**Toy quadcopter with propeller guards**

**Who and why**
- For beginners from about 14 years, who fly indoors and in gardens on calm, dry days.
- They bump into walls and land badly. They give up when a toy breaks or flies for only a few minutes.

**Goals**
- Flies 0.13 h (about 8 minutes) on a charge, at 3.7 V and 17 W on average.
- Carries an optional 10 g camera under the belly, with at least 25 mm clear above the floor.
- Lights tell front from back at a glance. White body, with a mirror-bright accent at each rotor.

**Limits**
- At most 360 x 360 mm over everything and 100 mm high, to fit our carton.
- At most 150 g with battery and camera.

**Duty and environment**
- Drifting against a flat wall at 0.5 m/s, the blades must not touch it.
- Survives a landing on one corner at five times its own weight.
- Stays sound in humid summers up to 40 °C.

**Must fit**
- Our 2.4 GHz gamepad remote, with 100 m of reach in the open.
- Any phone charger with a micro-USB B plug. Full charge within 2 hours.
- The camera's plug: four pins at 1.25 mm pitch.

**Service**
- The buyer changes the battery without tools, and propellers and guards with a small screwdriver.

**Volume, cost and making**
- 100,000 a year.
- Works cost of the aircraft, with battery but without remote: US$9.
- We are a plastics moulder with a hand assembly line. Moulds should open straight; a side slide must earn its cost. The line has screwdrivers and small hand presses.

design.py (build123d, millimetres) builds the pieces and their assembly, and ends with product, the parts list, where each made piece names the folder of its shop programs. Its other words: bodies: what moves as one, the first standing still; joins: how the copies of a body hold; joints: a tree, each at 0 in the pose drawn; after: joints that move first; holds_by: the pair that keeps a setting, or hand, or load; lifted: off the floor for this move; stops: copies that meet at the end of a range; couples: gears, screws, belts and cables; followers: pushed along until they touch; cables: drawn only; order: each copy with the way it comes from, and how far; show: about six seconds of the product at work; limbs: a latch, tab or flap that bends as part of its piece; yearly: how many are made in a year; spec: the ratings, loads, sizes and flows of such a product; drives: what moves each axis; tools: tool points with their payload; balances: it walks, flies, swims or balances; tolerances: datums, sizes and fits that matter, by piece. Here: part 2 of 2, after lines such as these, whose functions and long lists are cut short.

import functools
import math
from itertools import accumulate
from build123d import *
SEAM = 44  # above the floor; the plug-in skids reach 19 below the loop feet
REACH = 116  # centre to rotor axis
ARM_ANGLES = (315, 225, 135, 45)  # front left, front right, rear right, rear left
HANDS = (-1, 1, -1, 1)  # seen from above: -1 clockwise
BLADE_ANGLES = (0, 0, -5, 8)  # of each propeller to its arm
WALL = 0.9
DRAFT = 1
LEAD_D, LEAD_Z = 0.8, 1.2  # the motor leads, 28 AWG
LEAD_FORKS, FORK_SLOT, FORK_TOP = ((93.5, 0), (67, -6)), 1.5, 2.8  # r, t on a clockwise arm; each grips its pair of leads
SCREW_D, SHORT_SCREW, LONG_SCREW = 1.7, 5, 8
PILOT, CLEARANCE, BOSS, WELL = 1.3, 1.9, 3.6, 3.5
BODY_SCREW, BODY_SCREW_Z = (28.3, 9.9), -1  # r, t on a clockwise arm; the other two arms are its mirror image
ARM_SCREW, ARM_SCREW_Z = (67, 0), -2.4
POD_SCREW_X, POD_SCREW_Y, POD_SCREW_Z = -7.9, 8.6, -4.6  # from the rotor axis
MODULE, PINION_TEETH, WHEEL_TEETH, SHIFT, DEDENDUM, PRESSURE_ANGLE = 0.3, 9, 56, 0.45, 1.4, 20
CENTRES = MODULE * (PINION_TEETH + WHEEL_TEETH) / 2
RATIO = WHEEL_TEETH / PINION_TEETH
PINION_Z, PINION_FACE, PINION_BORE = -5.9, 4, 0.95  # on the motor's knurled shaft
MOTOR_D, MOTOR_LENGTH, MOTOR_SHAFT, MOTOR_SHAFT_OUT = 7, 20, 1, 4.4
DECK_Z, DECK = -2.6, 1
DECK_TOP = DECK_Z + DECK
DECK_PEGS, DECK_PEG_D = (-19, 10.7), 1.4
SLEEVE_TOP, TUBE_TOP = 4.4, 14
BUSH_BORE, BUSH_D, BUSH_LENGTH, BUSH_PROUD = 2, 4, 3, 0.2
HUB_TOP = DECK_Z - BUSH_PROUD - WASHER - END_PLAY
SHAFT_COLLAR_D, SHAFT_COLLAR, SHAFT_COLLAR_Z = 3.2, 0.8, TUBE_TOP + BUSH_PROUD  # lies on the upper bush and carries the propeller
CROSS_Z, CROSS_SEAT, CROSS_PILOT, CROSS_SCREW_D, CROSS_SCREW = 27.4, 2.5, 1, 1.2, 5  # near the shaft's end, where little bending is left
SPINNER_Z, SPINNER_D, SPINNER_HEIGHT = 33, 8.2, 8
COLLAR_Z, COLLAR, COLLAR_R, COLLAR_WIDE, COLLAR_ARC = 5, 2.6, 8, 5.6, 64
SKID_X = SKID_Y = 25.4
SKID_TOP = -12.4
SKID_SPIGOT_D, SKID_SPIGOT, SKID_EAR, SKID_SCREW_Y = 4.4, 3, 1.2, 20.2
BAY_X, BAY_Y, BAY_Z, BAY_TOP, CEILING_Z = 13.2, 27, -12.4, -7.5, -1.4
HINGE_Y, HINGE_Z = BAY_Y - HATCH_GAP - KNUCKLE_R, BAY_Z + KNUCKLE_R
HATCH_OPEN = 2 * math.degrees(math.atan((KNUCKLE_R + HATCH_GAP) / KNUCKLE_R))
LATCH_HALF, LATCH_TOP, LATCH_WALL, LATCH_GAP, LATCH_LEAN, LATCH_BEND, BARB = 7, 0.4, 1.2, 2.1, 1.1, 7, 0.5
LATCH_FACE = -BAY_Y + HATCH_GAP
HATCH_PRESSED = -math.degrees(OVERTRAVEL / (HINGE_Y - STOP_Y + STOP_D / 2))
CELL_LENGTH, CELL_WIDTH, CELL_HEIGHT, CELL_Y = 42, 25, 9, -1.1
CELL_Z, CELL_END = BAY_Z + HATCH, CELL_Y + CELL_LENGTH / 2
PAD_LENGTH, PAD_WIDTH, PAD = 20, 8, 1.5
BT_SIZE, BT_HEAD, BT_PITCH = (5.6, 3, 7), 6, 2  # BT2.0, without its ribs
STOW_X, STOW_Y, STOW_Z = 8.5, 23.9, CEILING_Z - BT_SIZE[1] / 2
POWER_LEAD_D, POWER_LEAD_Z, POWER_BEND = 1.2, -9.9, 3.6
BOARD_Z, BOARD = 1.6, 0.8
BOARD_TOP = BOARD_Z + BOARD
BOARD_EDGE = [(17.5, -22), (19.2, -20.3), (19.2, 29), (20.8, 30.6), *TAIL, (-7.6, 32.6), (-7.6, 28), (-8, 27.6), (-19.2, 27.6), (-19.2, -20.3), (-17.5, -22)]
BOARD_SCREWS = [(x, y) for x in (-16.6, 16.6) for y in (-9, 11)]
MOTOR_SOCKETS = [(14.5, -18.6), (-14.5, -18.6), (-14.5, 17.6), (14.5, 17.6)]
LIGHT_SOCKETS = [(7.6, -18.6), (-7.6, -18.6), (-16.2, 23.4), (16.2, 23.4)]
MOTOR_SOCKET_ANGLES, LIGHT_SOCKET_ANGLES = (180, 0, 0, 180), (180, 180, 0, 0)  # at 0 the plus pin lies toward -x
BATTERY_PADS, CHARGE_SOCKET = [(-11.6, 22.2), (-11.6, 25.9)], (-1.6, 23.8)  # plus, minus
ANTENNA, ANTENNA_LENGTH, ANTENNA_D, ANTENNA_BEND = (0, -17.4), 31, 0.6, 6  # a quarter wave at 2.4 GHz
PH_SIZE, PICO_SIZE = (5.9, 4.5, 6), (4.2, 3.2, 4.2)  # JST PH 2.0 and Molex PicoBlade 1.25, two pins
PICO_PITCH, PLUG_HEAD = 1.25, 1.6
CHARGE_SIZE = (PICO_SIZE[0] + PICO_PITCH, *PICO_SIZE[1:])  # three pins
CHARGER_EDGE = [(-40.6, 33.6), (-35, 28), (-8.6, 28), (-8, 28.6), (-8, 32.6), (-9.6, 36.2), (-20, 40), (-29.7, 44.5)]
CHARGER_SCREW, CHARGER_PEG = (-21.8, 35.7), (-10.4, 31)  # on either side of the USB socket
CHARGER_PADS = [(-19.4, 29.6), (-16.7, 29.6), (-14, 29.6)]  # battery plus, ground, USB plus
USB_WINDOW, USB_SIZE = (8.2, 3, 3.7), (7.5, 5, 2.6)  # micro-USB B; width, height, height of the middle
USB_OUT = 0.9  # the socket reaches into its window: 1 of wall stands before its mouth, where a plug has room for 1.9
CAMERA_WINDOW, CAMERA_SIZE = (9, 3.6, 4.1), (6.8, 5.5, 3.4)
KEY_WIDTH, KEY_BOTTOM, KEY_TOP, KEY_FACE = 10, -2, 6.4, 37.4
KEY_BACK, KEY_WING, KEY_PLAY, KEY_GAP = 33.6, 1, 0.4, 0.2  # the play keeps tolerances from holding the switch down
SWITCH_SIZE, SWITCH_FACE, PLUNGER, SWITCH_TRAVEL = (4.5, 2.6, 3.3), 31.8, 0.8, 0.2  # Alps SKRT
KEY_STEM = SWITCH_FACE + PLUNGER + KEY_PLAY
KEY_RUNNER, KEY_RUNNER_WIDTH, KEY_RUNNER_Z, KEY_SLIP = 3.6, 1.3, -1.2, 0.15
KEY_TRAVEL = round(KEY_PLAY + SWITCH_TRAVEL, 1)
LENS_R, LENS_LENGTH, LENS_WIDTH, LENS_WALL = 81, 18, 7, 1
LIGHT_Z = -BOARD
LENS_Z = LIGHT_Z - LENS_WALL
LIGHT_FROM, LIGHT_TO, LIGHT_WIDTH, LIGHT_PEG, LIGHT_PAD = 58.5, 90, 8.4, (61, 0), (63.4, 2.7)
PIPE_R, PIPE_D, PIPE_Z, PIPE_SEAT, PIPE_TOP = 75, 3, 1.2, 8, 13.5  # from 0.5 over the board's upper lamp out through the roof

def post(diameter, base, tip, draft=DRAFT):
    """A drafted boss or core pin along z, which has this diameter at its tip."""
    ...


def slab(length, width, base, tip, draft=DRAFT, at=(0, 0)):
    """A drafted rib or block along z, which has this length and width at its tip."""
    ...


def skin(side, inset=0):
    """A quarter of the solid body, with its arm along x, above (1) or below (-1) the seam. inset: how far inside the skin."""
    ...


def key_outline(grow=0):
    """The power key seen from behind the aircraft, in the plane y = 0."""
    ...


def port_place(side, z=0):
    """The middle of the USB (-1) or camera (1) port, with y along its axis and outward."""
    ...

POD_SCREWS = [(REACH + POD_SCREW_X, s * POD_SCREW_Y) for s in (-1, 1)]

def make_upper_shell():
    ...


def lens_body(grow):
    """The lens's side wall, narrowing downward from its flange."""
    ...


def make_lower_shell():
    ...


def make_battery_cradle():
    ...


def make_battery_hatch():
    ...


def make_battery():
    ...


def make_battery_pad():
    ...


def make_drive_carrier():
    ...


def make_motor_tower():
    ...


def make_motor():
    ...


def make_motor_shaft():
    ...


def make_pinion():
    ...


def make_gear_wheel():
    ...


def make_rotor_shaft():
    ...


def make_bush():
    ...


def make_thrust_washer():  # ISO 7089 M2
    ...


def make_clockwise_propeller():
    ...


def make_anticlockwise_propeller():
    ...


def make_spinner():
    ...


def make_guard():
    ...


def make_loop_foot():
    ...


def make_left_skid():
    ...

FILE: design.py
def skid_holes(top=SKID_TOP):
    return [post(CLEARANCE, top, SKID_TOP - SKID_EAR, 0).moved(Pos(SKID_X, side * SKID_SCREW_Y)) for side in (-1, 1)]


def make_right_skid():
    left = make_left_skid()
    with BuildPart() as skid:
        mirror(left, about=Plane.YZ)
    return skid.part


def make_lens():
    outside, inside = (skin(-1, inset).moved(Pos(-LENS_R, 0)) for inset in (0, LENS_WALL))
    body, room = lens_body(0) & outside, lens_body(-LENS_WALL) & inside
    with BuildPart() as lens:
        add(body)
        split(bisect_by=Plane.XY.offset(LENS_Z), keep=Keep.BOTTOM)
        with BuildSketch(Plane.XY.offset(LENS_Z)):
            SlotOverall(LENS_LENGTH + 2 * WALL, LENS_WIDTH + 2 * WALL)
        extrude(amount=LENS_WALL)
        add(room, mode=Mode.SUBTRACT)
    return lens.part


def make_light_pipe():
    """A clear pin, whose flange lies against the sleeve under the arm's roof."""
    with BuildPart() as pipe:
        add(post(PIPE_D, PIPE_SEAT, PIPE_TOP, 0.6))
        fillet(pipe.edges().sort_by(Axis.Z)[-1], 1)
        add(post(PIPE_D + 1.4, PIPE_SEAT - 0.8, PIPE_SEAT, 0))
        add(post(PIPE_D, PIPE_SEAT - 0.8, PIPE_Z, 0.6))
    return pipe.part


def make_power_key():
    face, hollow = key_outline(), key_outline(-KEY_RUNNER_WIDTH)
    with BuildPart() as key:
        extrude(Pos(0, KEY_BACK) * face, amount=5, dir=(0, 1, 0), taper=0.6)
        split(bisect_by=Plane(origin=(0, KEY_FACE, 0), z_dir=(0, 1, 0.15)), keep=Keep.BOTTOM)
        fillet(key.faces().sort_by(Axis.Y)[-1].edges(), 0.6)
        with BuildSketch(Plane.XZ.offset(-KEY_BACK)):  # wings that keep it in
            with Locations((0, KEY_RUNNER_Z)):
                Rectangle(KEY_WIDTH + 4.4, 2.2, align=(Align.CENTER, Align.MIN))
        extrude(amount=-KEY_WING)
        with BuildSketch(Plane.XZ.offset(-KEY_BACK)):  # runners, between the shell's ledges and the board
            with Locations([(side * (KEY_WIDTH - KEY_RUNNER_WIDTH) / 2, KEY_RUNNER_Z) for side in (-1, 1)]):
                Rectangle(KEY_RUNNER_WIDTH, BOARD_Z - KEY_SLIP - KEY_RUNNER_Z, align=(Align.CENTER, Align.MIN))
        extrude(amount=KEY_RUNNER)
        extrude(Pos(0, KEY_BACK) * hollow, amount=1.9, dir=(0, 1, 0), taper=DRAFT, mode=Mode.SUBTRACT)
        with BuildSketch(Plane.XZ.offset(-KEY_STEM)):  # stem for the switch, which passes over the board's edge
            with Locations((0, BOARD_TOP + 0.4)):
                Rectangle(1.2, 3, align=(Align.CENTER, Align.MIN))
        extrude(amount=KEY_STEM - KEY_BACK - 2)
    return key.part


def make_flight_board():
    with BuildPart() as board:
        with BuildSketch():
            Polygon(*BOARD_EDGE, align=None)
            with Locations(BOARD_SCREWS):
                Circle(CLEARANCE / 2, mode=Mode.SUBTRACT)
        extrude(amount=BOARD)
    return board.part


def make_charger_board():
    with BuildPart() as board:
        with BuildSketch():
            Polygon(*CHARGER_EDGE, align=None)
            with Locations(CHARGER_SCREW):
                Circle(CLEARANCE / 2, mode=Mode.SUBTRACT)
            with Locations(CHARGER_PEG):
                Circle(DECK_PEG_D / 2 + 0.1, mode=Mode.SUBTRACT)
        extrude(amount=BOARD)
    return board.part


def make_light_board():
    with BuildPart() as board:
        with BuildSketch():
            with Locations(((LIGHT_FROM + LIGHT_TO) / 2, 0)):
                Rectangle(LIGHT_TO - LIGHT_FROM, LIGHT_WIDTH)
            with Locations(ARM_SCREW):
                Circle(CLEARANCE / 2, mode=Mode.SUBTRACT)
            with Locations(LIGHT_PEG):
                Circle(DECK_PEG_D / 2 + 0.1, mode=Mode.SUBTRACT)
        extrude(amount=BOARD)
    return board.part


def make_rear_light_board():  # the same board with blue lights
    return make_light_board()


def make_socket(size):  # without its pins, which are clipped to 1 under the board
    length, width, height = size
    with BuildPart() as socket:
        add(slab(length, width, 0, height, 0))
        add([slab(length - 1, width - 1, 1, height, 0), slab(1.2, 1, 2, height, 0, (0, width / 2 - 0.4))], mode=Mode.SUBTRACT)
    return socket.part


def make_plug(size, head=PLUG_HEAD):
    length, width, height = size
    with BuildPart() as plug:
        add([slab(length - 0.96, width - 0.96, 1.2, height, 0), slab(1, 1, 2.4, height, 0, (0, width / 2 - 0.6)), slab(length, width - 0.6, height, height + head, 0)])
    return plug.part


def make_antenna():
    level = ANTENNA_LENGTH - ANTENNA_BEND * (1 + math.pi / 2)
    with BuildPart() as antenna:
        with BuildLine(Plane.YZ):
            FilletPolyline((0, 0), (0, 2 * ANTENNA_BEND), (ANTENNA_BEND + level, 2 * ANTENNA_BEND), radius=ANTENNA_BEND)
        with BuildSketch():
            Circle(ANTENNA_D / 2)
        sweep()
    return antenna.part


def make_usb_socket():
    width, depth, height = USB_SIZE
    with BuildPart() as socket:
        with BuildSketch(Plane.XZ):
            Polygon((-width / 2, 0), (width / 2, 0), (width / 2, height - 1), (width / 2 - 1, height), (1 - width / 2, height), (-width / 2, height - 1), align=None)
        extrude(amount=depth)
        with BuildSketch(Plane.XZ):  # mouth of micro-USB B, 6.9 x 1.85, round its tongue
            Polygon((-3.45, 0.38), (3.45, 0.38), (3.45, 1.48), (2.7, 2.23), (-2.7, 2.23), (-3.45, 1.48), align=None)
            with Locations((0, 0.95)):
                Rectangle(5, 0.6, mode=Mode.SUBTRACT)
        extrude(amount=3.5, mode=Mode.SUBTRACT)
    return socket.part


def make_camera_socket():
    width, depth, height = CAMERA_SIZE
    with BuildPart() as socket:
        Box(width, depth, height, align=(Align.CENTER, Align.MAX, Align.MIN))
        with BuildSketch(Plane.XZ):  # four pins at 1.25, as Molex PicoBlade
            with Locations((0, height / 2)):
                Rectangle(width - 1, height - 1)
                with GridLocations(1.25, 0, 4, 1):
                    Rectangle(0.35, 0.35, mode=Mode.SUBTRACT)
        extrude(amount=3.2, mode=Mode.SUBTRACT)
    return socket.part


def make_power_switch():
    with BuildPart() as switch:
        Box(*SWITCH_SIZE, align=(Align.CENTER, Align.MAX, Align.MIN))
        with Locations((0, 0, SWITCH_SIZE[2] / 2)):
            Box(2.1, 1 + SWITCH_TRAVEL, 1.3, align=(Align.CENTER, Align.MAX, Align.CENTER), mode=Mode.SUBTRACT)
    return switch.part


def make_switch_plunger():
    with BuildPart() as plunger:
        with Locations((0, -1, SWITCH_SIZE[2] / 2)):
            Box(2, 1 + PLUNGER, 1.2, align=(Align.CENTER, Align.MIN, Align.CENTER))
    return plunger.part


def make_screw(d, length):
    """Pan-head thread-forming screw with a cross recess."""
    with BuildPart() as screw:
        with BuildSketch(Plane.XZ):
            Polygon((0, -length), (0.1 * d, -length), (d / 2, 0.8 * d - length), (d / 2, 0), (0.95 * d, 0), (0.95 * d, 0.48 * d), (0.65 * d, 0.83 * d), (0, 0.83 * d), align=None)
        revolve(axis=Axis.Z)
        with BuildSketch(Plane.XY.offset(0.83 * d)):
            Rectangle(d, 0.22 * d)
            Rectangle(0.22 * d, d)
        extrude(amount=-0.45 * d, mode=Mode.SUBTRACT)
    return screw.part


# Places
BODY = Pos(0, 0, SEAM)
ARMS = [BODY * Rot(0, 0, angle) for angle in ARM_ANGLES]
PODS = [arm * Pos(REACH, 0) for arm in ARMS]
ROTORS = [pod * Rot(0, 0, angle) for pod, angle in zip(PODS, BLADE_ANGLES)]
MOTORS = [pod * Pos(-CENTRES, 0, DECK_TOP) for pod in PODS]
FLIP = Rot(180, 0, 0)
MOTOR_PORTS = [BODY * Pos(x, y, BOARD_TOP) * Rot(0, 0, angle) for (x, y), angle in zip(MOTOR_SOCKETS, MOTOR_SOCKET_ANGLES)]
LIGHT_PORTS = [BODY * Pos(x, y, BOARD_TOP) * Rot(0, 0, angle) for (x, y), angle in zip(LIGHT_SOCKETS, LIGHT_SOCKET_ANGLES)]
STOWED = BODY * Plane(origin=(STOW_X, STOW_Y, STOW_Z), x_dir=(0, 1, 0), z_dir=(-1, 0, 0)).location
USB_PLACE = port_place(-1, BOARD_TOP) * Pos(0, USB_OUT)
CAMERA_PLACE = port_place(1, BOARD_TOP)
SWITCH_PLACE = Pos(0, SWITCH_FACE, BOARD_TOP)

if __name__ == "__main__":
    carrier, tower, motor, motor_shaft, pinion, wheel = make_drive_carrier(), make_motor_tower(), make_motor(), make_motor_shaft(), make_pinion(), make_gear_wheel()
    shaft, bush, washer, spinner, guard, foot = make_rotor_shaft(), make_bush(), make_thrust_washer(), make_spinner(), make_guard(), make_loop_foot()
    clockwise, anticlockwise, lens, light, rear_light = make_clockwise_propeller(), make_anticlockwise_propeller(), make_lens(), make_light_board(), make_rear_light_board()
    pipe = make_light_pipe()
    power_socket, power_plug, small_socket, small_plug = make_socket(PH_SIZE), make_plug(PH_SIZE), make_socket(PICO_SIZE), make_plug(PICO_SIZE)
    short_screw, long_screw, cross_screw = make_screw(SCREW_D, SHORT_SCREW), make_screw(SCREW_D, LONG_SCREW), make_screw(CROSS_SCREW_D, CROSS_SCREW)
    assembly = Compound(children=[
        BODY * make_lower_shell(),  # Lower shell-1
        BODY * make_upper_shell(),  # Upper shell-1
        BODY * make_battery_cradle(),  # Battery cradle-1
        BODY * make_battery_hatch(),  # Battery hatch-1
        BODY * Pos(0, CELL_Y, CELL_Z) * make_battery(),  # Battery-1
        BODY * Pos(0, CELL_Y, CEILING_Z - PAD) * make_battery_pad(),  # Battery pad-1
        BODY * make_left_skid(),  # Left skid-1
        BODY * make_right_skid(),  # Right skid-1
        *[pod * foot for pod in PODS],  # Loop foot
        *[pod * guard for pod in PODS],  # Guard
        *[pod * carrier for pod in PODS],  # Drive carrier
        *[pod * tower for pod in PODS],  # Motor tower
        *[place * motor for place in MOTORS],  # Motor
        *[place * motor_shaft for place in MOTORS],  # Motor shaft
        *[pod * Pos(-CENTRES, 0, PINION_Z) * pinion for pod in PODS],  # Pinion
        *[pod * Rot(0, 0, 180 / WHEEL_TEETH) * wheel for pod in PODS],  # Gear wheel
        *[rotor * shaft for rotor in ROTORS],  # Rotor shaft
        *[pod * Pos(0, 0, z) * bush for pod in PODS for z in (DECK_Z - BUSH_PROUD, SHAFT_COLLAR_Z - BUSH_LENGTH)],  # Bush
        *[pod * Pos(0, 0, HUB_TOP) * washer for pod in PODS],  # Thrust washer
        *[rotor * clockwise for rotor, hand in zip(ROTORS, HANDS) if hand < 0],  # Clockwise propeller
        *[rotor * anticlockwise for rotor, hand in zip(ROTORS, HANDS) if hand > 0],  # Anticlockwise propeller
        *[rotor * Pos(0, 0, SPINNER_Z) * spinner for rotor in ROTORS],  # Spinner
        *[rotor * Pos(0, CROSS_SEAT, CROSS_Z) * Rot(-90, 0, 0) * cross_screw for rotor in ROTORS],  # Propeller screw
        *[arm * Pos(LENS_R, 0) * lens for arm in ARMS],  # Lens
        *[arm * Pos(PIPE_R, 0) * pipe for arm in ARMS],  # Light pipe
        *[arm * Pos(0, 0, LIGHT_Z + BOARD) * FLIP * light for arm in ARMS[:2]],  # Light board
        *[arm * Pos(0, 0, LIGHT_Z + BOARD) * FLIP * rear_light for arm in ARMS[2:]],  # Rear light board
        BODY * Pos(0, 0, BOARD_Z) * make_flight_board(),  # Flight board-1
        BODY * Pos(0, 0, BOARD_Z) * make_charger_board(),  # Charger board-1
        *[port * power_socket for port in MOTOR_PORTS],  # Motor socket
        *[port * power_plug for port in MOTOR_PORTS],  # Motor plug
        *[port * small_socket for port in LIGHT_PORTS],  # Light socket
        *[port * small_plug for port in LIGHT_PORTS],  # Light plug
        BODY * Pos(*CHARGE_SOCKET, BOARD_TOP) * make_socket(CHARGE_SIZE),  # Charge socket-1
        BODY * Pos(*CHARGE_SOCKET, BOARD_TOP) * make_plug(CHARGE_SIZE),  # Charge plug-1
        STOWED * make_socket(BT_SIZE),  # Battery socket-1
        STOWED * make_plug(BT_SIZE, BT_HEAD),  # Battery plug-1
        BODY * Pos(*ANTENNA, BOARD_TOP) * make_antenna(),  # Antenna-1
        BODY * USB_PLACE * make_usb_socket(),  # USB socket-1
        BODY * CAMERA_PLACE * make_camera_socket(),  # Camera socket-1
        BODY * SWITCH_PLACE * make_power_switch(),  # Power switch-1
        BODY * SWITCH_PLACE * make_switch_plunger(),  # Switch plunger-1
        BODY * make_power_key(),  # Power key-1
        *[arm * Pos(BODY_SCREW[0], -hand * BODY_SCREW[1], BODY_SCREW_Z) * FLIP * short_screw for arm, hand in zip(ARMS, HANDS)],  # Body screw
        *[arm * Pos(*ARM_SCREW, ARM_SCREW_Z) * FLIP * long_screw for arm in ARMS],  # Arm screw
        *[arm * Pos(r, t, POD_SCREW_Z) * FLIP * long_screw for arm in ARMS for r, t in POD_SCREWS],  # Pod screw
        *[pod * Pos(COLLAR_R, 0, COLLAR_Z + COLLAR) * long_screw for pod in PODS],  # Guard screw
        *[BODY * Pos(x, y, BOARD_TOP) * long_screw for x, y in BOARD_SCREWS],  # Board screw
        BODY * Pos(*CHARGER_SCREW, BOARD_TOP) * short_screw,  # Charger screw-1
        *[BODY * Pos(x, y, SKID_TOP - SKID_EAR) * FLIP * short_screw for x in (-SKID_X, SKID_X) for y in (-SKID_SCREW_Y, SKID_SCREW_Y)],  # Skid screw
    ])

NAMES = ("front left", "front right", "rear right", "rear left")
NUMBERS = (1, 2, 3, 4)
PROPELLERS = ("Clockwise propeller-1", "Anticlockwise propeller-1", "Clockwise propeller-2", "Anticlockwise propeller-2")
UP, DOWN = [0, 0, 1], [0, 0, -1]
WHITE = "#f7f3f1 plastic"


def spot(place, *point):
    return [round(v, 3) for v in (place * Pos(*point)).position]


def heading(place, *way):
    return [round(v, 4) for v in (place * Pos(Vector(way).normalized())).position - place.position]


def waypoint(place, point, way):
    return ["airframe", spot(place, *point), heading(place, *way)]


def motor_lead(k, side):
    """From the motor's end cap, down inside the tower, through the arm's two forks, and over into its plug."""
    arm, pod, (x, y), t = ARMS[k], PODS[k], MOTOR_SOCKETS[k], side * FORK_SLOT / 4
    top, pin = BOARD_TOP + PH_SIZE[2] + PLUG_HEAD, math.copysign(1, side * heading(arm, 0, 1, 0)[0])
    inward = heading(arm, -1, 0, 0)
    return [waypoint(pod, (-CENTRES - 2.4, side * 0.8, DECK_TOP + MOTOR_LENGTH + LEAD_D / 2), (-1, 0, 0)),
            waypoint(pod, (-CENTRES - 4.9, side * 0.8, DECK_TOP + MOTOR_LENGTH - 2.2), DOWN), waypoint(pod, (-CENTRES - 5, side * 0.8, 4), DOWN),
            waypoint(pod, (-CENTRES - 7.8, side * 0.6, LEAD_Z), (-1, 0, 0)),
            *[waypoint(arm, (r, t - HANDS[k] * lane, LEAD_Z), (-1, 0, 0)) for r, lane in LEAD_FORKS],
            waypoint(arm, (48, t + HANDS[k] * 3, 8), (-1, 0, 0.3)),
            waypoint(BODY, (x + pin - 3.2 * inward[0], y - 3.2 * inward[1], top + 3.2), inward), waypoint(BODY, (x + pin, y, top), DOWN)]


def light_lead(k, side):
    """From the light board's pad along the arm, and over into its plug."""
    arm, (x, y) = ARMS[k], LIGHT_SOCKETS[k]
    top, pin = BOARD_TOP + PICO_SIZE[2] + PLUG_HEAD, math.copysign(PICO_PITCH / 2, side * heading(arm, 0, 1, 0)[0])
    lane = (BODY.inverse() * arm).inverse() * Pos(x + pin, y)
    r, t = lane.position.X, lane.position.Y
    return [waypoint(arm, (LIGHT_PAD[0], side * LIGHT_PAD[1], 0), UP), waypoint(arm, (LIGHT_PAD[0] - 2.4, side * LIGHT_PAD[1], 2.4), (-1, 0, 0)),
            waypoint(arm, (50, t, 5.4), (-1, 0, 0)), waypoint(arm, (r + 3, t, top + 3), (-1, 0, 0)), waypoint(arm, (r, t, top), DOWN)]


def power_lane(n):
    """The y of the four leads that lie side by side under the stowed plug."""
    return CELL_END + (n + 0.5) * (POWER_LEAD_D + 0.05)


def u_turn(x, way, k, lane):
    """From pin k of the stowed pair at x, outward along x and round to the lane below it."""
    pin = STOW_Y + (k - 0.5) * BT_PITCH
    return [waypoint(BODY, (x, pin, STOW_Z), (way, 0, 0)),
            waypoint(BODY, (x + way * POWER_BEND, (pin + lane) / 2, (STOW_Z + POWER_LEAD_Z) / 2), (0, lane - pin, POWER_LEAD_Z - STOW_Z)),
            waypoint(BODY, (x, lane, POWER_LEAD_Z), (-way, 0, 0))]


def battery_lead(k):
    """From the plug, round and back to the protection board in the cell's end."""
    return [*u_turn(STOW_X - BT_SIZE[2] - BT_HEAD, -1, k, power_lane(k)), waypoint(BODY, (3 + 5 * k, CELL_END, POWER_LEAD_Z + 0.6), (1, -0.5, 0))]


def socket_lead(k):
    """From the socket, round and across the bay, and up through the cradle into the flight board."""
    (x, y), lane = BATTERY_PADS[k], power_lane(k + 2)
    return [*u_turn(STOW_X, 1, k, lane), waypoint(BODY, (x + POWER_BEND, lane, POWER_LEAD_Z), (-1, 0, 0)),
            waypoint(BODY, (x, (lane + y) / 2, POWER_LEAD_Z + POWER_BEND), (0, y - lane, 8)), waypoint(BODY, (x, y, CEILING_Z), UP), waypoint(BODY, (x, y, BOARD_Z), UP)]


def charge_lead(k):
    """From the charger board's pad, over the flight board's tail, and down into its plug."""
    (x, y), pin, top = CHARGER_PADS[k], CHARGE_SOCKET[0] + PICO_PITCH * (k - 1), BOARD_TOP + PICO_SIZE[2] + PLUG_HEAD
    high, lane = top + 0.6 - 1.2 * k, y - 0.8 + 0.8 * k
    return [waypoint(BODY, (x, y, BOARD_TOP), UP), waypoint(BODY, (x + 3.2, lane, high), (1, 0, 0.3)), waypoint(BODY, (pin - 2.6, lane, top + 2), (1, 0, 0.2)),
            waypoint(BODY, (pin, CHARGE_SOCKET[1] + 2.4, top + 2.4), (0, -1, 0)), waypoint(BODY, (pin, CHARGE_SOCKET[1], top), DOWN)]


def drive_steps(n):
    return [{"group": f"motor {n}", "steps": [{"put": [f"Motor-{n}", f"Motor shaft-{n}"]}, {"put": [f"Pinion-{n}"], "from": DOWN, "travel": 6}]},
            {"group": f"drive {n}", "steps": [{"put": [f"Drive carrier-{n}"]}, {"put": [f"Bush-{2 * n - 1}"], "from": DOWN, "travel": 5},
                                             {"put": [f"Bush-{2 * n}"], "from": UP, "travel": 5}, {"put": [f"@motor {n}"], "from": UP, "travel": 24},
                                             {"put": [f"Rotor shaft-{n}"], "from": UP, "travel": 26}, {"put": [f"Thrust washer-{n}"], "from": DOWN, "travel": 6},
                                             {"put": [f"Gear wheel-{n}"], "from": DOWN, "travel": 6}]}]


def copies(name, count=4):
    return [f"{name}-{n}" for n in range(1, count + 1)]


def step(names, way, travel):
    return {"put": names, "from": way, "travel": travel}


def moulded(folder, material, finish=WHITE):
    return {"folder": folder, "material": material, "finish": finish}


def spin(turns):
    """All four rotors in their own directions; turns: of each, since the start."""
    return {f"{name} rotor": hand * 360 * count for name, hand, count in zip(NAMES, HANDS, turns)}


MOTOR = "coreless DC motor 7 x 20, 3.7 V 6 W, 1 mm knurled shaft"
SWITCH = "side-push tactile switch 4.5 x 3.4, 12 V 50 mA, 1.6 N"
SHORT, LONG = {"bought": f"TAPPING {SCREW_D}x{SHORT_SCREW}"}, {"bought": f"TAPPING {SCREW_D}x{LONG_SCREW}"}
PH_SOCKET = {"bought": "JST PH 2.0 socket, 2 pins", "material": "PA6", "finish": "ivory plastic", "grams": 0.12}
PH_PLUG = {"bought": "JST PH 2.0 plug, 2 pins", "material": "PA6", "finish": "ivory plastic", "grams": 0.1}
PICO_SOCKET = {"bought": "PicoBlade 1.25 socket, 2 pins", "material": "PA6", "finish": "ivory plastic", "grams": 0.05}
PICO_PLUG = {"bought": "PicoBlade 1.25 plug, 2 pins", "material": "PA6", "finish": "ivory plastic", "grams": 0.04}

product = {
    "name": "32 cm toy quadcopter with propeller guards",
    "yearly": 100000,
    "pieces": {
        "Lower shell": moulded("lower_shell", "ABS"),
        "Upper shell": moulded("upper_shell", "ABS"),
        "Battery cradle": moulded("battery_cradle", "ABS"),
        "Battery hatch": moulded("battery_hatch", "ABS"),
        "Battery": {"bought": "lithium polymer battery 3.7 V 600 mAh 25C, 42 x 25 x 9, with protection board and thermistor", "finish": "aluminium", "grams": 16},
        "Battery pad": {"folder": "battery_pad", "material": "foam", "finish": "black foam"},
        "Left skid": moulded("left_skid", "PP"),
        "Right skid": moulded("right_skid", "PP"),
        "Loop foot": moulded("loop_foot", "ABS"),
        "Guard": moulded("guard", "PP"),
        "Drive carrier": moulded("drive_carrier", "PA6"),
        "Motor tower": moulded("motor_tower", "ABS"),
        "Motor": {"bought": MOTOR, "material": "steel", "finish": "nickel", "grams": 3.2},
        "Motor shaft": {"bought": MOTOR, "material": "steel", "finish": "steel", "grams": 0.13},
        "Pinion": moulded("pinion", "PA6", "black plastic"),
        "Gear wheel": moulded("gear_wheel", "acetal (POM)", "ivory plastic"),
        "Rotor shaft": {"folder": "rotor_shaft", "material": "stainless steel 304", "finish": "stainless steel"},
        "Bush": {"bought": "oil-filled sintered bronze bush 2 x 4 x 3", "material": "sintered bronze", "finish": "bronze", "grams": 0.18},
        "Thrust washer": {"bought": "ISO7089 M2"},
        "Clockwise propeller": moulded("clockwise_propeller", "PP"),
        "Anticlockwise propeller": moulded("anticlockwise_propeller", "PP"),
        "Spinner": moulded("spinner", "ABS", "chrome"),
        "Propeller screw": {"bought": f"TAPPING {CROSS_SCREW_D}x{CROSS_SCREW}"},
        "Lens": moulded("lens", "PC", "clear"),
        "Light pipe": moulded("light_pipe", "PC", "clear"),
        "Light board": {"folder": "light_board", "material": "FR4", "finish": "white plastic"},
        "Rear light board": {"folder": "rear_light_board", "material": "FR4", "finish": "white plastic"},
        "Flight board": {"folder": "flight_board", "material": "FR4", "finish": "red plastic"},
        "Charger board": {"folder": "charger_board", "material": "FR4", "finish": "red plastic"},
        "Motor socket": PH_SOCKET,
        "Motor plug": PH_PLUG,
        "Light socket": PICO_SOCKET,
        "Light plug": PICO_PLUG,
        "Charge socket": {**PICO_SOCKET, "bought": "PicoBlade 1.25 socket, 3 pins", "grams": 0.07},
        "Charge plug": {**PICO_PLUG, "bought": "PicoBlade 1.25 plug, 3 pins", "grams": 0.06},
        "Battery socket": {**PH_SOCKET, "bought": "BT2.0 battery socket, 2 pins, 9 A, on 22 AWG leads", "grams": 0.45},
        "Battery plug": {**PH_PLUG, "bought": "BT2.0 battery plug, 2 pins, 9 A"},
        "Antenna": {"bought": "antenna wire 0.6 x 31, tinned copper", "material": "copper", "finish": "nickel", "grams": 0.08},
        "USB socket": {"bought": "micro-USB B socket, 5 V 1.8 A", "material": "steel", "finish": "nickel", "grams": 0.25},
        "Camera socket": {"bought": "PicoBlade 1.25 side-entry socket, 4 pins", "material": "PA6", "finish": "black plastic", "grams": 0.1},
        "Power switch": {"bought": SWITCH, "material": "steel", "finish": "nickel", "grams": 0.07},
        "Switch plunger": {"bought": SWITCH, "material": "PA6", "finish": "black plastic", "grams": 0.01},
        "Power key": moulded("power_key", "ABS"),
        "Body screw": SHORT,
        "Arm screw": LONG,
        "Pod screw": LONG,
        "Guard screw": LONG,
        "Board screw": LONG,
        "Charger screw": SHORT,
        "Skid screw": SHORT,
    },
    "bodies": {
        "airframe": ["Lower shell-1"],
        **{f"{name} propeller": [propeller, f"Rotor shaft-{n}", f"Gear wheel-{n}", f"Thrust washer-{n}", f"Spinner-{n}", f"Propeller screw-{n}"]
           for name, n, propeller in zip(NAMES, NUMBERS, PROPELLERS)},
        **{f"{name} armature": [f"Motor shaft-{n}", f"Pinion-{n}"] for name, n in zip(NAMES, NUMBERS)},
        "hatch": ["Battery hatch-1"],
        "key": ["Power key-1"],
        "plunger": ["Switch plunger-1"],
    },
    # Pinions and wheels sit on knurls, spinners on the propellers' slit spigots. Motors and bushes are pressed up to a shoulder, and are shut in from the other side.
    "joins": [
        *[join for n in NUMBERS for join in (
            [f"Motor-{n}", f"Drive carrier-{n}", "press"], [f"Bush-{2 * n - 1}", f"Drive carrier-{n}", "press"], [f"Bush-{2 * n}", f"Drive carrier-{n}", "press"],
            [f"Pinion-{n}", f"Motor shaft-{n}", "press"], [f"Gear wheel-{n}", f"Rotor shaft-{n}", "press"], [f"Spinner-{n}", PROPELLERS[n - 1], "press"],
            [f"Loop foot-{n}", "Lower shell-1", "glue"], [f"Light pipe-{n}", "Upper shell-1", "glue"], [f"Motor plug-{n}", f"Motor socket-{n}", "press"], [f"Light plug-{n}", f"Light socket-{n}", "press"])],
        *[[part, "Flight board-1", "solder"] for part in (*copies("Motor socket"), *copies("Light socket"), "Charge socket-1", "Camera socket-1", "Power switch-1", "Antenna-1")],
        ["USB socket-1", "Charger board-1", "solder"],
        ["Charge plug-1", "Charge socket-1", "press"],
        ["Battery plug-1", "Battery socket-1", "press"],
        ["Battery pad-1", "Battery cradle-1", "glue"],
    ],
    # The nylon press bores are gauged as moulded, and conditioned before anything is pressed in
    "tolerances": {
        "Pinion": {"features": [{"at": [0, 0, PINION_FACE / 2], "size": [-0.03, 0.03]}]},
        "Drive carrier": {"features": [{"at": [-CENTRES, 0, (DECK_TOP + SLEEVE_TOP) / 2], "size": [-0.04, 0.04]},
                                       *[{"at": [0, 0, z], "size": [-0.035, 0.035]} for z in (DECK_Z + BUSH_LENGTH / 2, TUBE_TOP - BUSH_LENGTH / 2)]]},
    },
    "joints": [
        *[{"name": f"{name} rotor", "type": "hinge", "on": "airframe", "moves": f"{name} propeller", "at": spot(pod, 0, 0, 6), "axis": UP} for name, pod in zip(NAMES, PODS)],
        *[{"name": f"{name} motor", "type": "hinge", "on": "airframe", "moves": f"{name} armature", "at": spot(place, 0, 0, 6), "axis": UP} for name, place in zip(NAMES, MOTORS)],
        {"name": "battery hatch", "type": "hinge", "on": "airframe", "moves": "hatch", "at": spot(BODY, 0, HINGE_Y, HINGE_Z), "axis": [1, 0, 0], "range": [round(HATCH_PRESSED, 2), round(HATCH_OPEN, 1)],
         "after": {"latch": LATCH_BEND}, "holds_by": ["latch", "Lower shell-1"], "lifted": True},
        {"name": "power key", "type": "slide", "on": "airframe", "moves": "key", "at": spot(BODY, 0, KEY_BACK, BOARD_TOP), "axis": [0, -1, 0], "range": [0, KEY_TRAVEL], "holds_by": "hand"},
        {"name": "power switch", "type": "slide", "on": "airframe", "moves": "plunger", "at": spot(BODY, 0, KEY_BACK, BOARD_TOP), "axis": [0, -1, 0], "range": [0, SWITCH_TRAVEL]},
    ],
    "followers": [{"joint": "power switch", "between": ["Switch plunger-1", "Power key-1"], "toward": -1}],
    "limbs": [{"name": "latch", "of": "Battery hatch-1", "box": [[-LATCH_HALF - 0.5, -BAY_Y - 1, BAY_Z - 2], [LATCH_HALF + 0.5, LATCH_FACE + LATCH_LEAN + LATCH_WALL + 0.2, LATCH_TOP - LATCH_WALL - 0.1]],
               "at": spot(BODY, 0, LATCH_FACE + LATCH_LEAN + LATCH_WALL / 2, LATCH_TOP - LATCH_WALL), "axis": [1, 0, 0], "range": [0, LATCH_BEND]}],
    "stops": [{"joint": "battery hatch", "at": round(HATCH_PRESSED, 2), "between": ["Battery hatch-1", "Battery cradle-1"]},
              {"joint": "battery hatch", "at": round(HATCH_OPEN, 1), "between": ["Battery hatch-1", "Lower shell-1"]},
              {"joint": "power key", "at": 0, "between": ["Power key-1", "Lower shell-1"]},
              {"joint": "power key", "at": KEY_TRAVEL, "between": ["Power key-1", "Switch plunger-1"]},
              {"joint": "power switch", "at": SWITCH_TRAVEL, "between": ["Switch plunger-1", "Power switch-1"]}],
    "couples": [{"follows": f"{name} motor", "drive": f"{name} rotor", "ratio": -RATIO, "between": [f"Pinion-{n}", f"Gear wheel-{n}"]} for name, n in zip(NAMES, NUMBERS)],
    # 0.8 mN m an ampere through 6.22 : 1 at 90%: rated at 1.1 A, peak at 1.65 A, 40,000 rpm at the motor on a full cell.
    # Hover takes about 4,650 rpm and 3.4 mN m, or 3.7 mN m with the camera. At 3.7 V the four rotors lift about 190 g.
    "drives": [{"joint": f"{name} rotor", "by": [f"Motor-{n}", f"Motor shaft-{n}"], "rated": 0.0045, "peak": 0.007, "speed": round(40000 * 6 / RATIO, -2), "brake": False}
               for name, n in zip(NAMES, NUMBERS)],

    "tools": [{"on": "Lower shell-1", "at": spot(BODY, 0, 0, BAY_Z), "payload_kg": 0.01}],  # the optional belly camera, whose mount is left off
    "balances": True,
    # Rails: VBAT, 3.7 V from the battery, through its plug and the socket's leads to J1 and J13, about 3.5 A in hover and 6 A at full throttle;
    #   the cell's own protection board, with its thermistor, cuts it off.
    #   VBUS, 5 V 0.6 A from the micro-USB socket into the charger board, which switches it down with 0.25 W of loss and shows red, or green when the cell is full.
    #   Its red (VBAT), black and yellow (VBUS) leads plug into J10.
    #   +3V0, 50 mA from the regulator U4, for the controller U1, the six-axis sensor U2 and the radio U3.
    #   VCAM, 3.7 V to the camera socket J11 from the switch U6, which limits it to 0.5 A and is off with the aircraft.
    # Motors 1 to 4: low-side MOSFETs Q1 to Q4 (5 A) with flyback diodes D1 to D4, sockets J2 to J5. Each draws 1.65 A at most;
    #   blocked, it draws 5 A for the seconds until its resettable fuse (F1 to F4: holds 2 A, trips at 4 A) opens.
    #   Red and white are plus, and lie on opposite terminals of their motors, which therefore turn opposite ways.
    # Lights 1 to 4, red in front and blue behind: MOSFET Q5, sockets J6 to J9, two lamps of 16 mA on each board, orange plus and grey minus. Antenna: a 31 mm wire on J12.
    # Stop: the power key works SW1, which resets the controller through Q6 whatever its program does, and pull-downs hold all motor gates off.
    #   The controller takes hold of the regulator only after a cold start, so a second press switches off. VBUS holds it in reset through Q7.
    "cables": [
        *[{"d": LEAD_D, "finish": f"{colour} rubber", "through": motor_lead(k, side)}
          for k, hand in enumerate(HANDS) for side, colour in zip((1, -1), ("red", "blue") if hand < 0 else ("black", "white"))],
        *[{"d": 0.5, "finish": f"{colour} rubber", "through": light_lead(k, side)} for k in range(4) for side, colour in ((1, "orange"), (-1, "grey"))],
        *[{"d": POWER_LEAD_D, "finish": f"{colour} rubber", "through": lead(k)} for lead in (battery_lead, socket_lead) for k, colour in enumerate(("red", "black"))],
        *[{"d": 0.6, "finish": f"{colour} rubber", "through": charge_lead(k)} for k, colour in enumerate(("red", "black", "yellow"))],
    ],
    "order": [
        *[s for n in NUMBERS for s in drive_steps(n)],
        {"group": "flight board", "steps": [{"put": ["Flight board-1"]}, step([*copies("Motor socket"), *copies("Light socket"), "Charge socket-1", "Camera socket-1", "Antenna-1"], UP, 10),
                                            step(["Power switch-1", "Switch plunger-1"], UP, 10)]},
        {"group": "charger", "steps": [{"put": ["Charger board-1"]}, step(["USB socket-1"], UP, 10)]},
        {"group": "battery connector", "steps": [{"put": ["Battery socket-1"]}, step(["Battery plug-1"], [-1, 0, 0], 10)]},
        {"group": "cradle", "steps": [{"put": ["Battery cradle-1"]}, step(["Battery pad-1"], DOWN, 15), step(["@battery connector"], DOWN, 15)]},
        {"group": "roof", "steps": [{"put": ["Upper shell-1"]}, step(copies("Light pipe"), DOWN, 15)]},
        {"put": ["Lower shell-1"]},
        step(copies("Loop foot"), DOWN, 10),
        step(copies("Lens"), UP, 15),
        step([*copies("Light board", 2), *copies("Rear light board", 2)], UP, 10),
        step(["Battery hatch-1"], UP, 20),
        step(["Battery-1"], UP, 20),
        step(["@cradle"], UP, 20),
        step(["Power key-1"], UP, 10),
        step(["@flight board"], UP, 20),
        step(["@charger"], UP, 10),
        step([*copies("Board screw"), "Charger screw-1"], UP, 15),
        *[step([f"@drive {n}"], UP, 15) for n in NUMBERS],
        step([*copies("Motor plug"), *copies("Light plug"), "Charge plug-1"], UP, 10),
        step(copies("Motor tower"), UP, 45),
        step(["@roof"], UP, 45),
        step([*copies("Body screw"), *copies("Arm screw"), *copies("Pod screw", 8)], DOWN, 25),
        step(["Left skid-1", "Right skid-1"], DOWN, 10),
        step(copies("Skid screw"), DOWN, 10),
        step(copies("Guard"), UP, 30),
        step(copies("Guard screw"), UP, 25),
        step(list(PROPELLERS), UP, 28),
        *[step([f"Propeller screw-{n}"], heading(rotor, 0, 1, 0), 8) for n, rotor in zip(NUMBERS, ROTORS)],
        step(copies("Spinner"), UP, 8),
    ],
    "show": [{"move": {"power key": KEY_TRAVEL}, "seconds": 0.3}, {"move": {"power key": 0}, "seconds": 0.2}, {"light": True, "seconds": 0.4},
             {"move": spin((1, 1, 1, 1)), "seconds": 1, "steady": True}, {"move": spin((5, 5, 5, 5)), "seconds": 1.6, "steady": True},
             {"move": spin((8, 8, 9, 9)), "seconds": 1.3, "steady": True}, {"move": spin((12, 11, 13, 12)), "seconds": 1.3, "steady": True}],
    "spec": {"size": [320, 320, SEAM + SPINNER_Z + SPINNER_HEIGHT],
             "grams": 108,
             "volts": 3.7, "watts": 17, "run_hours": 0.13},
}
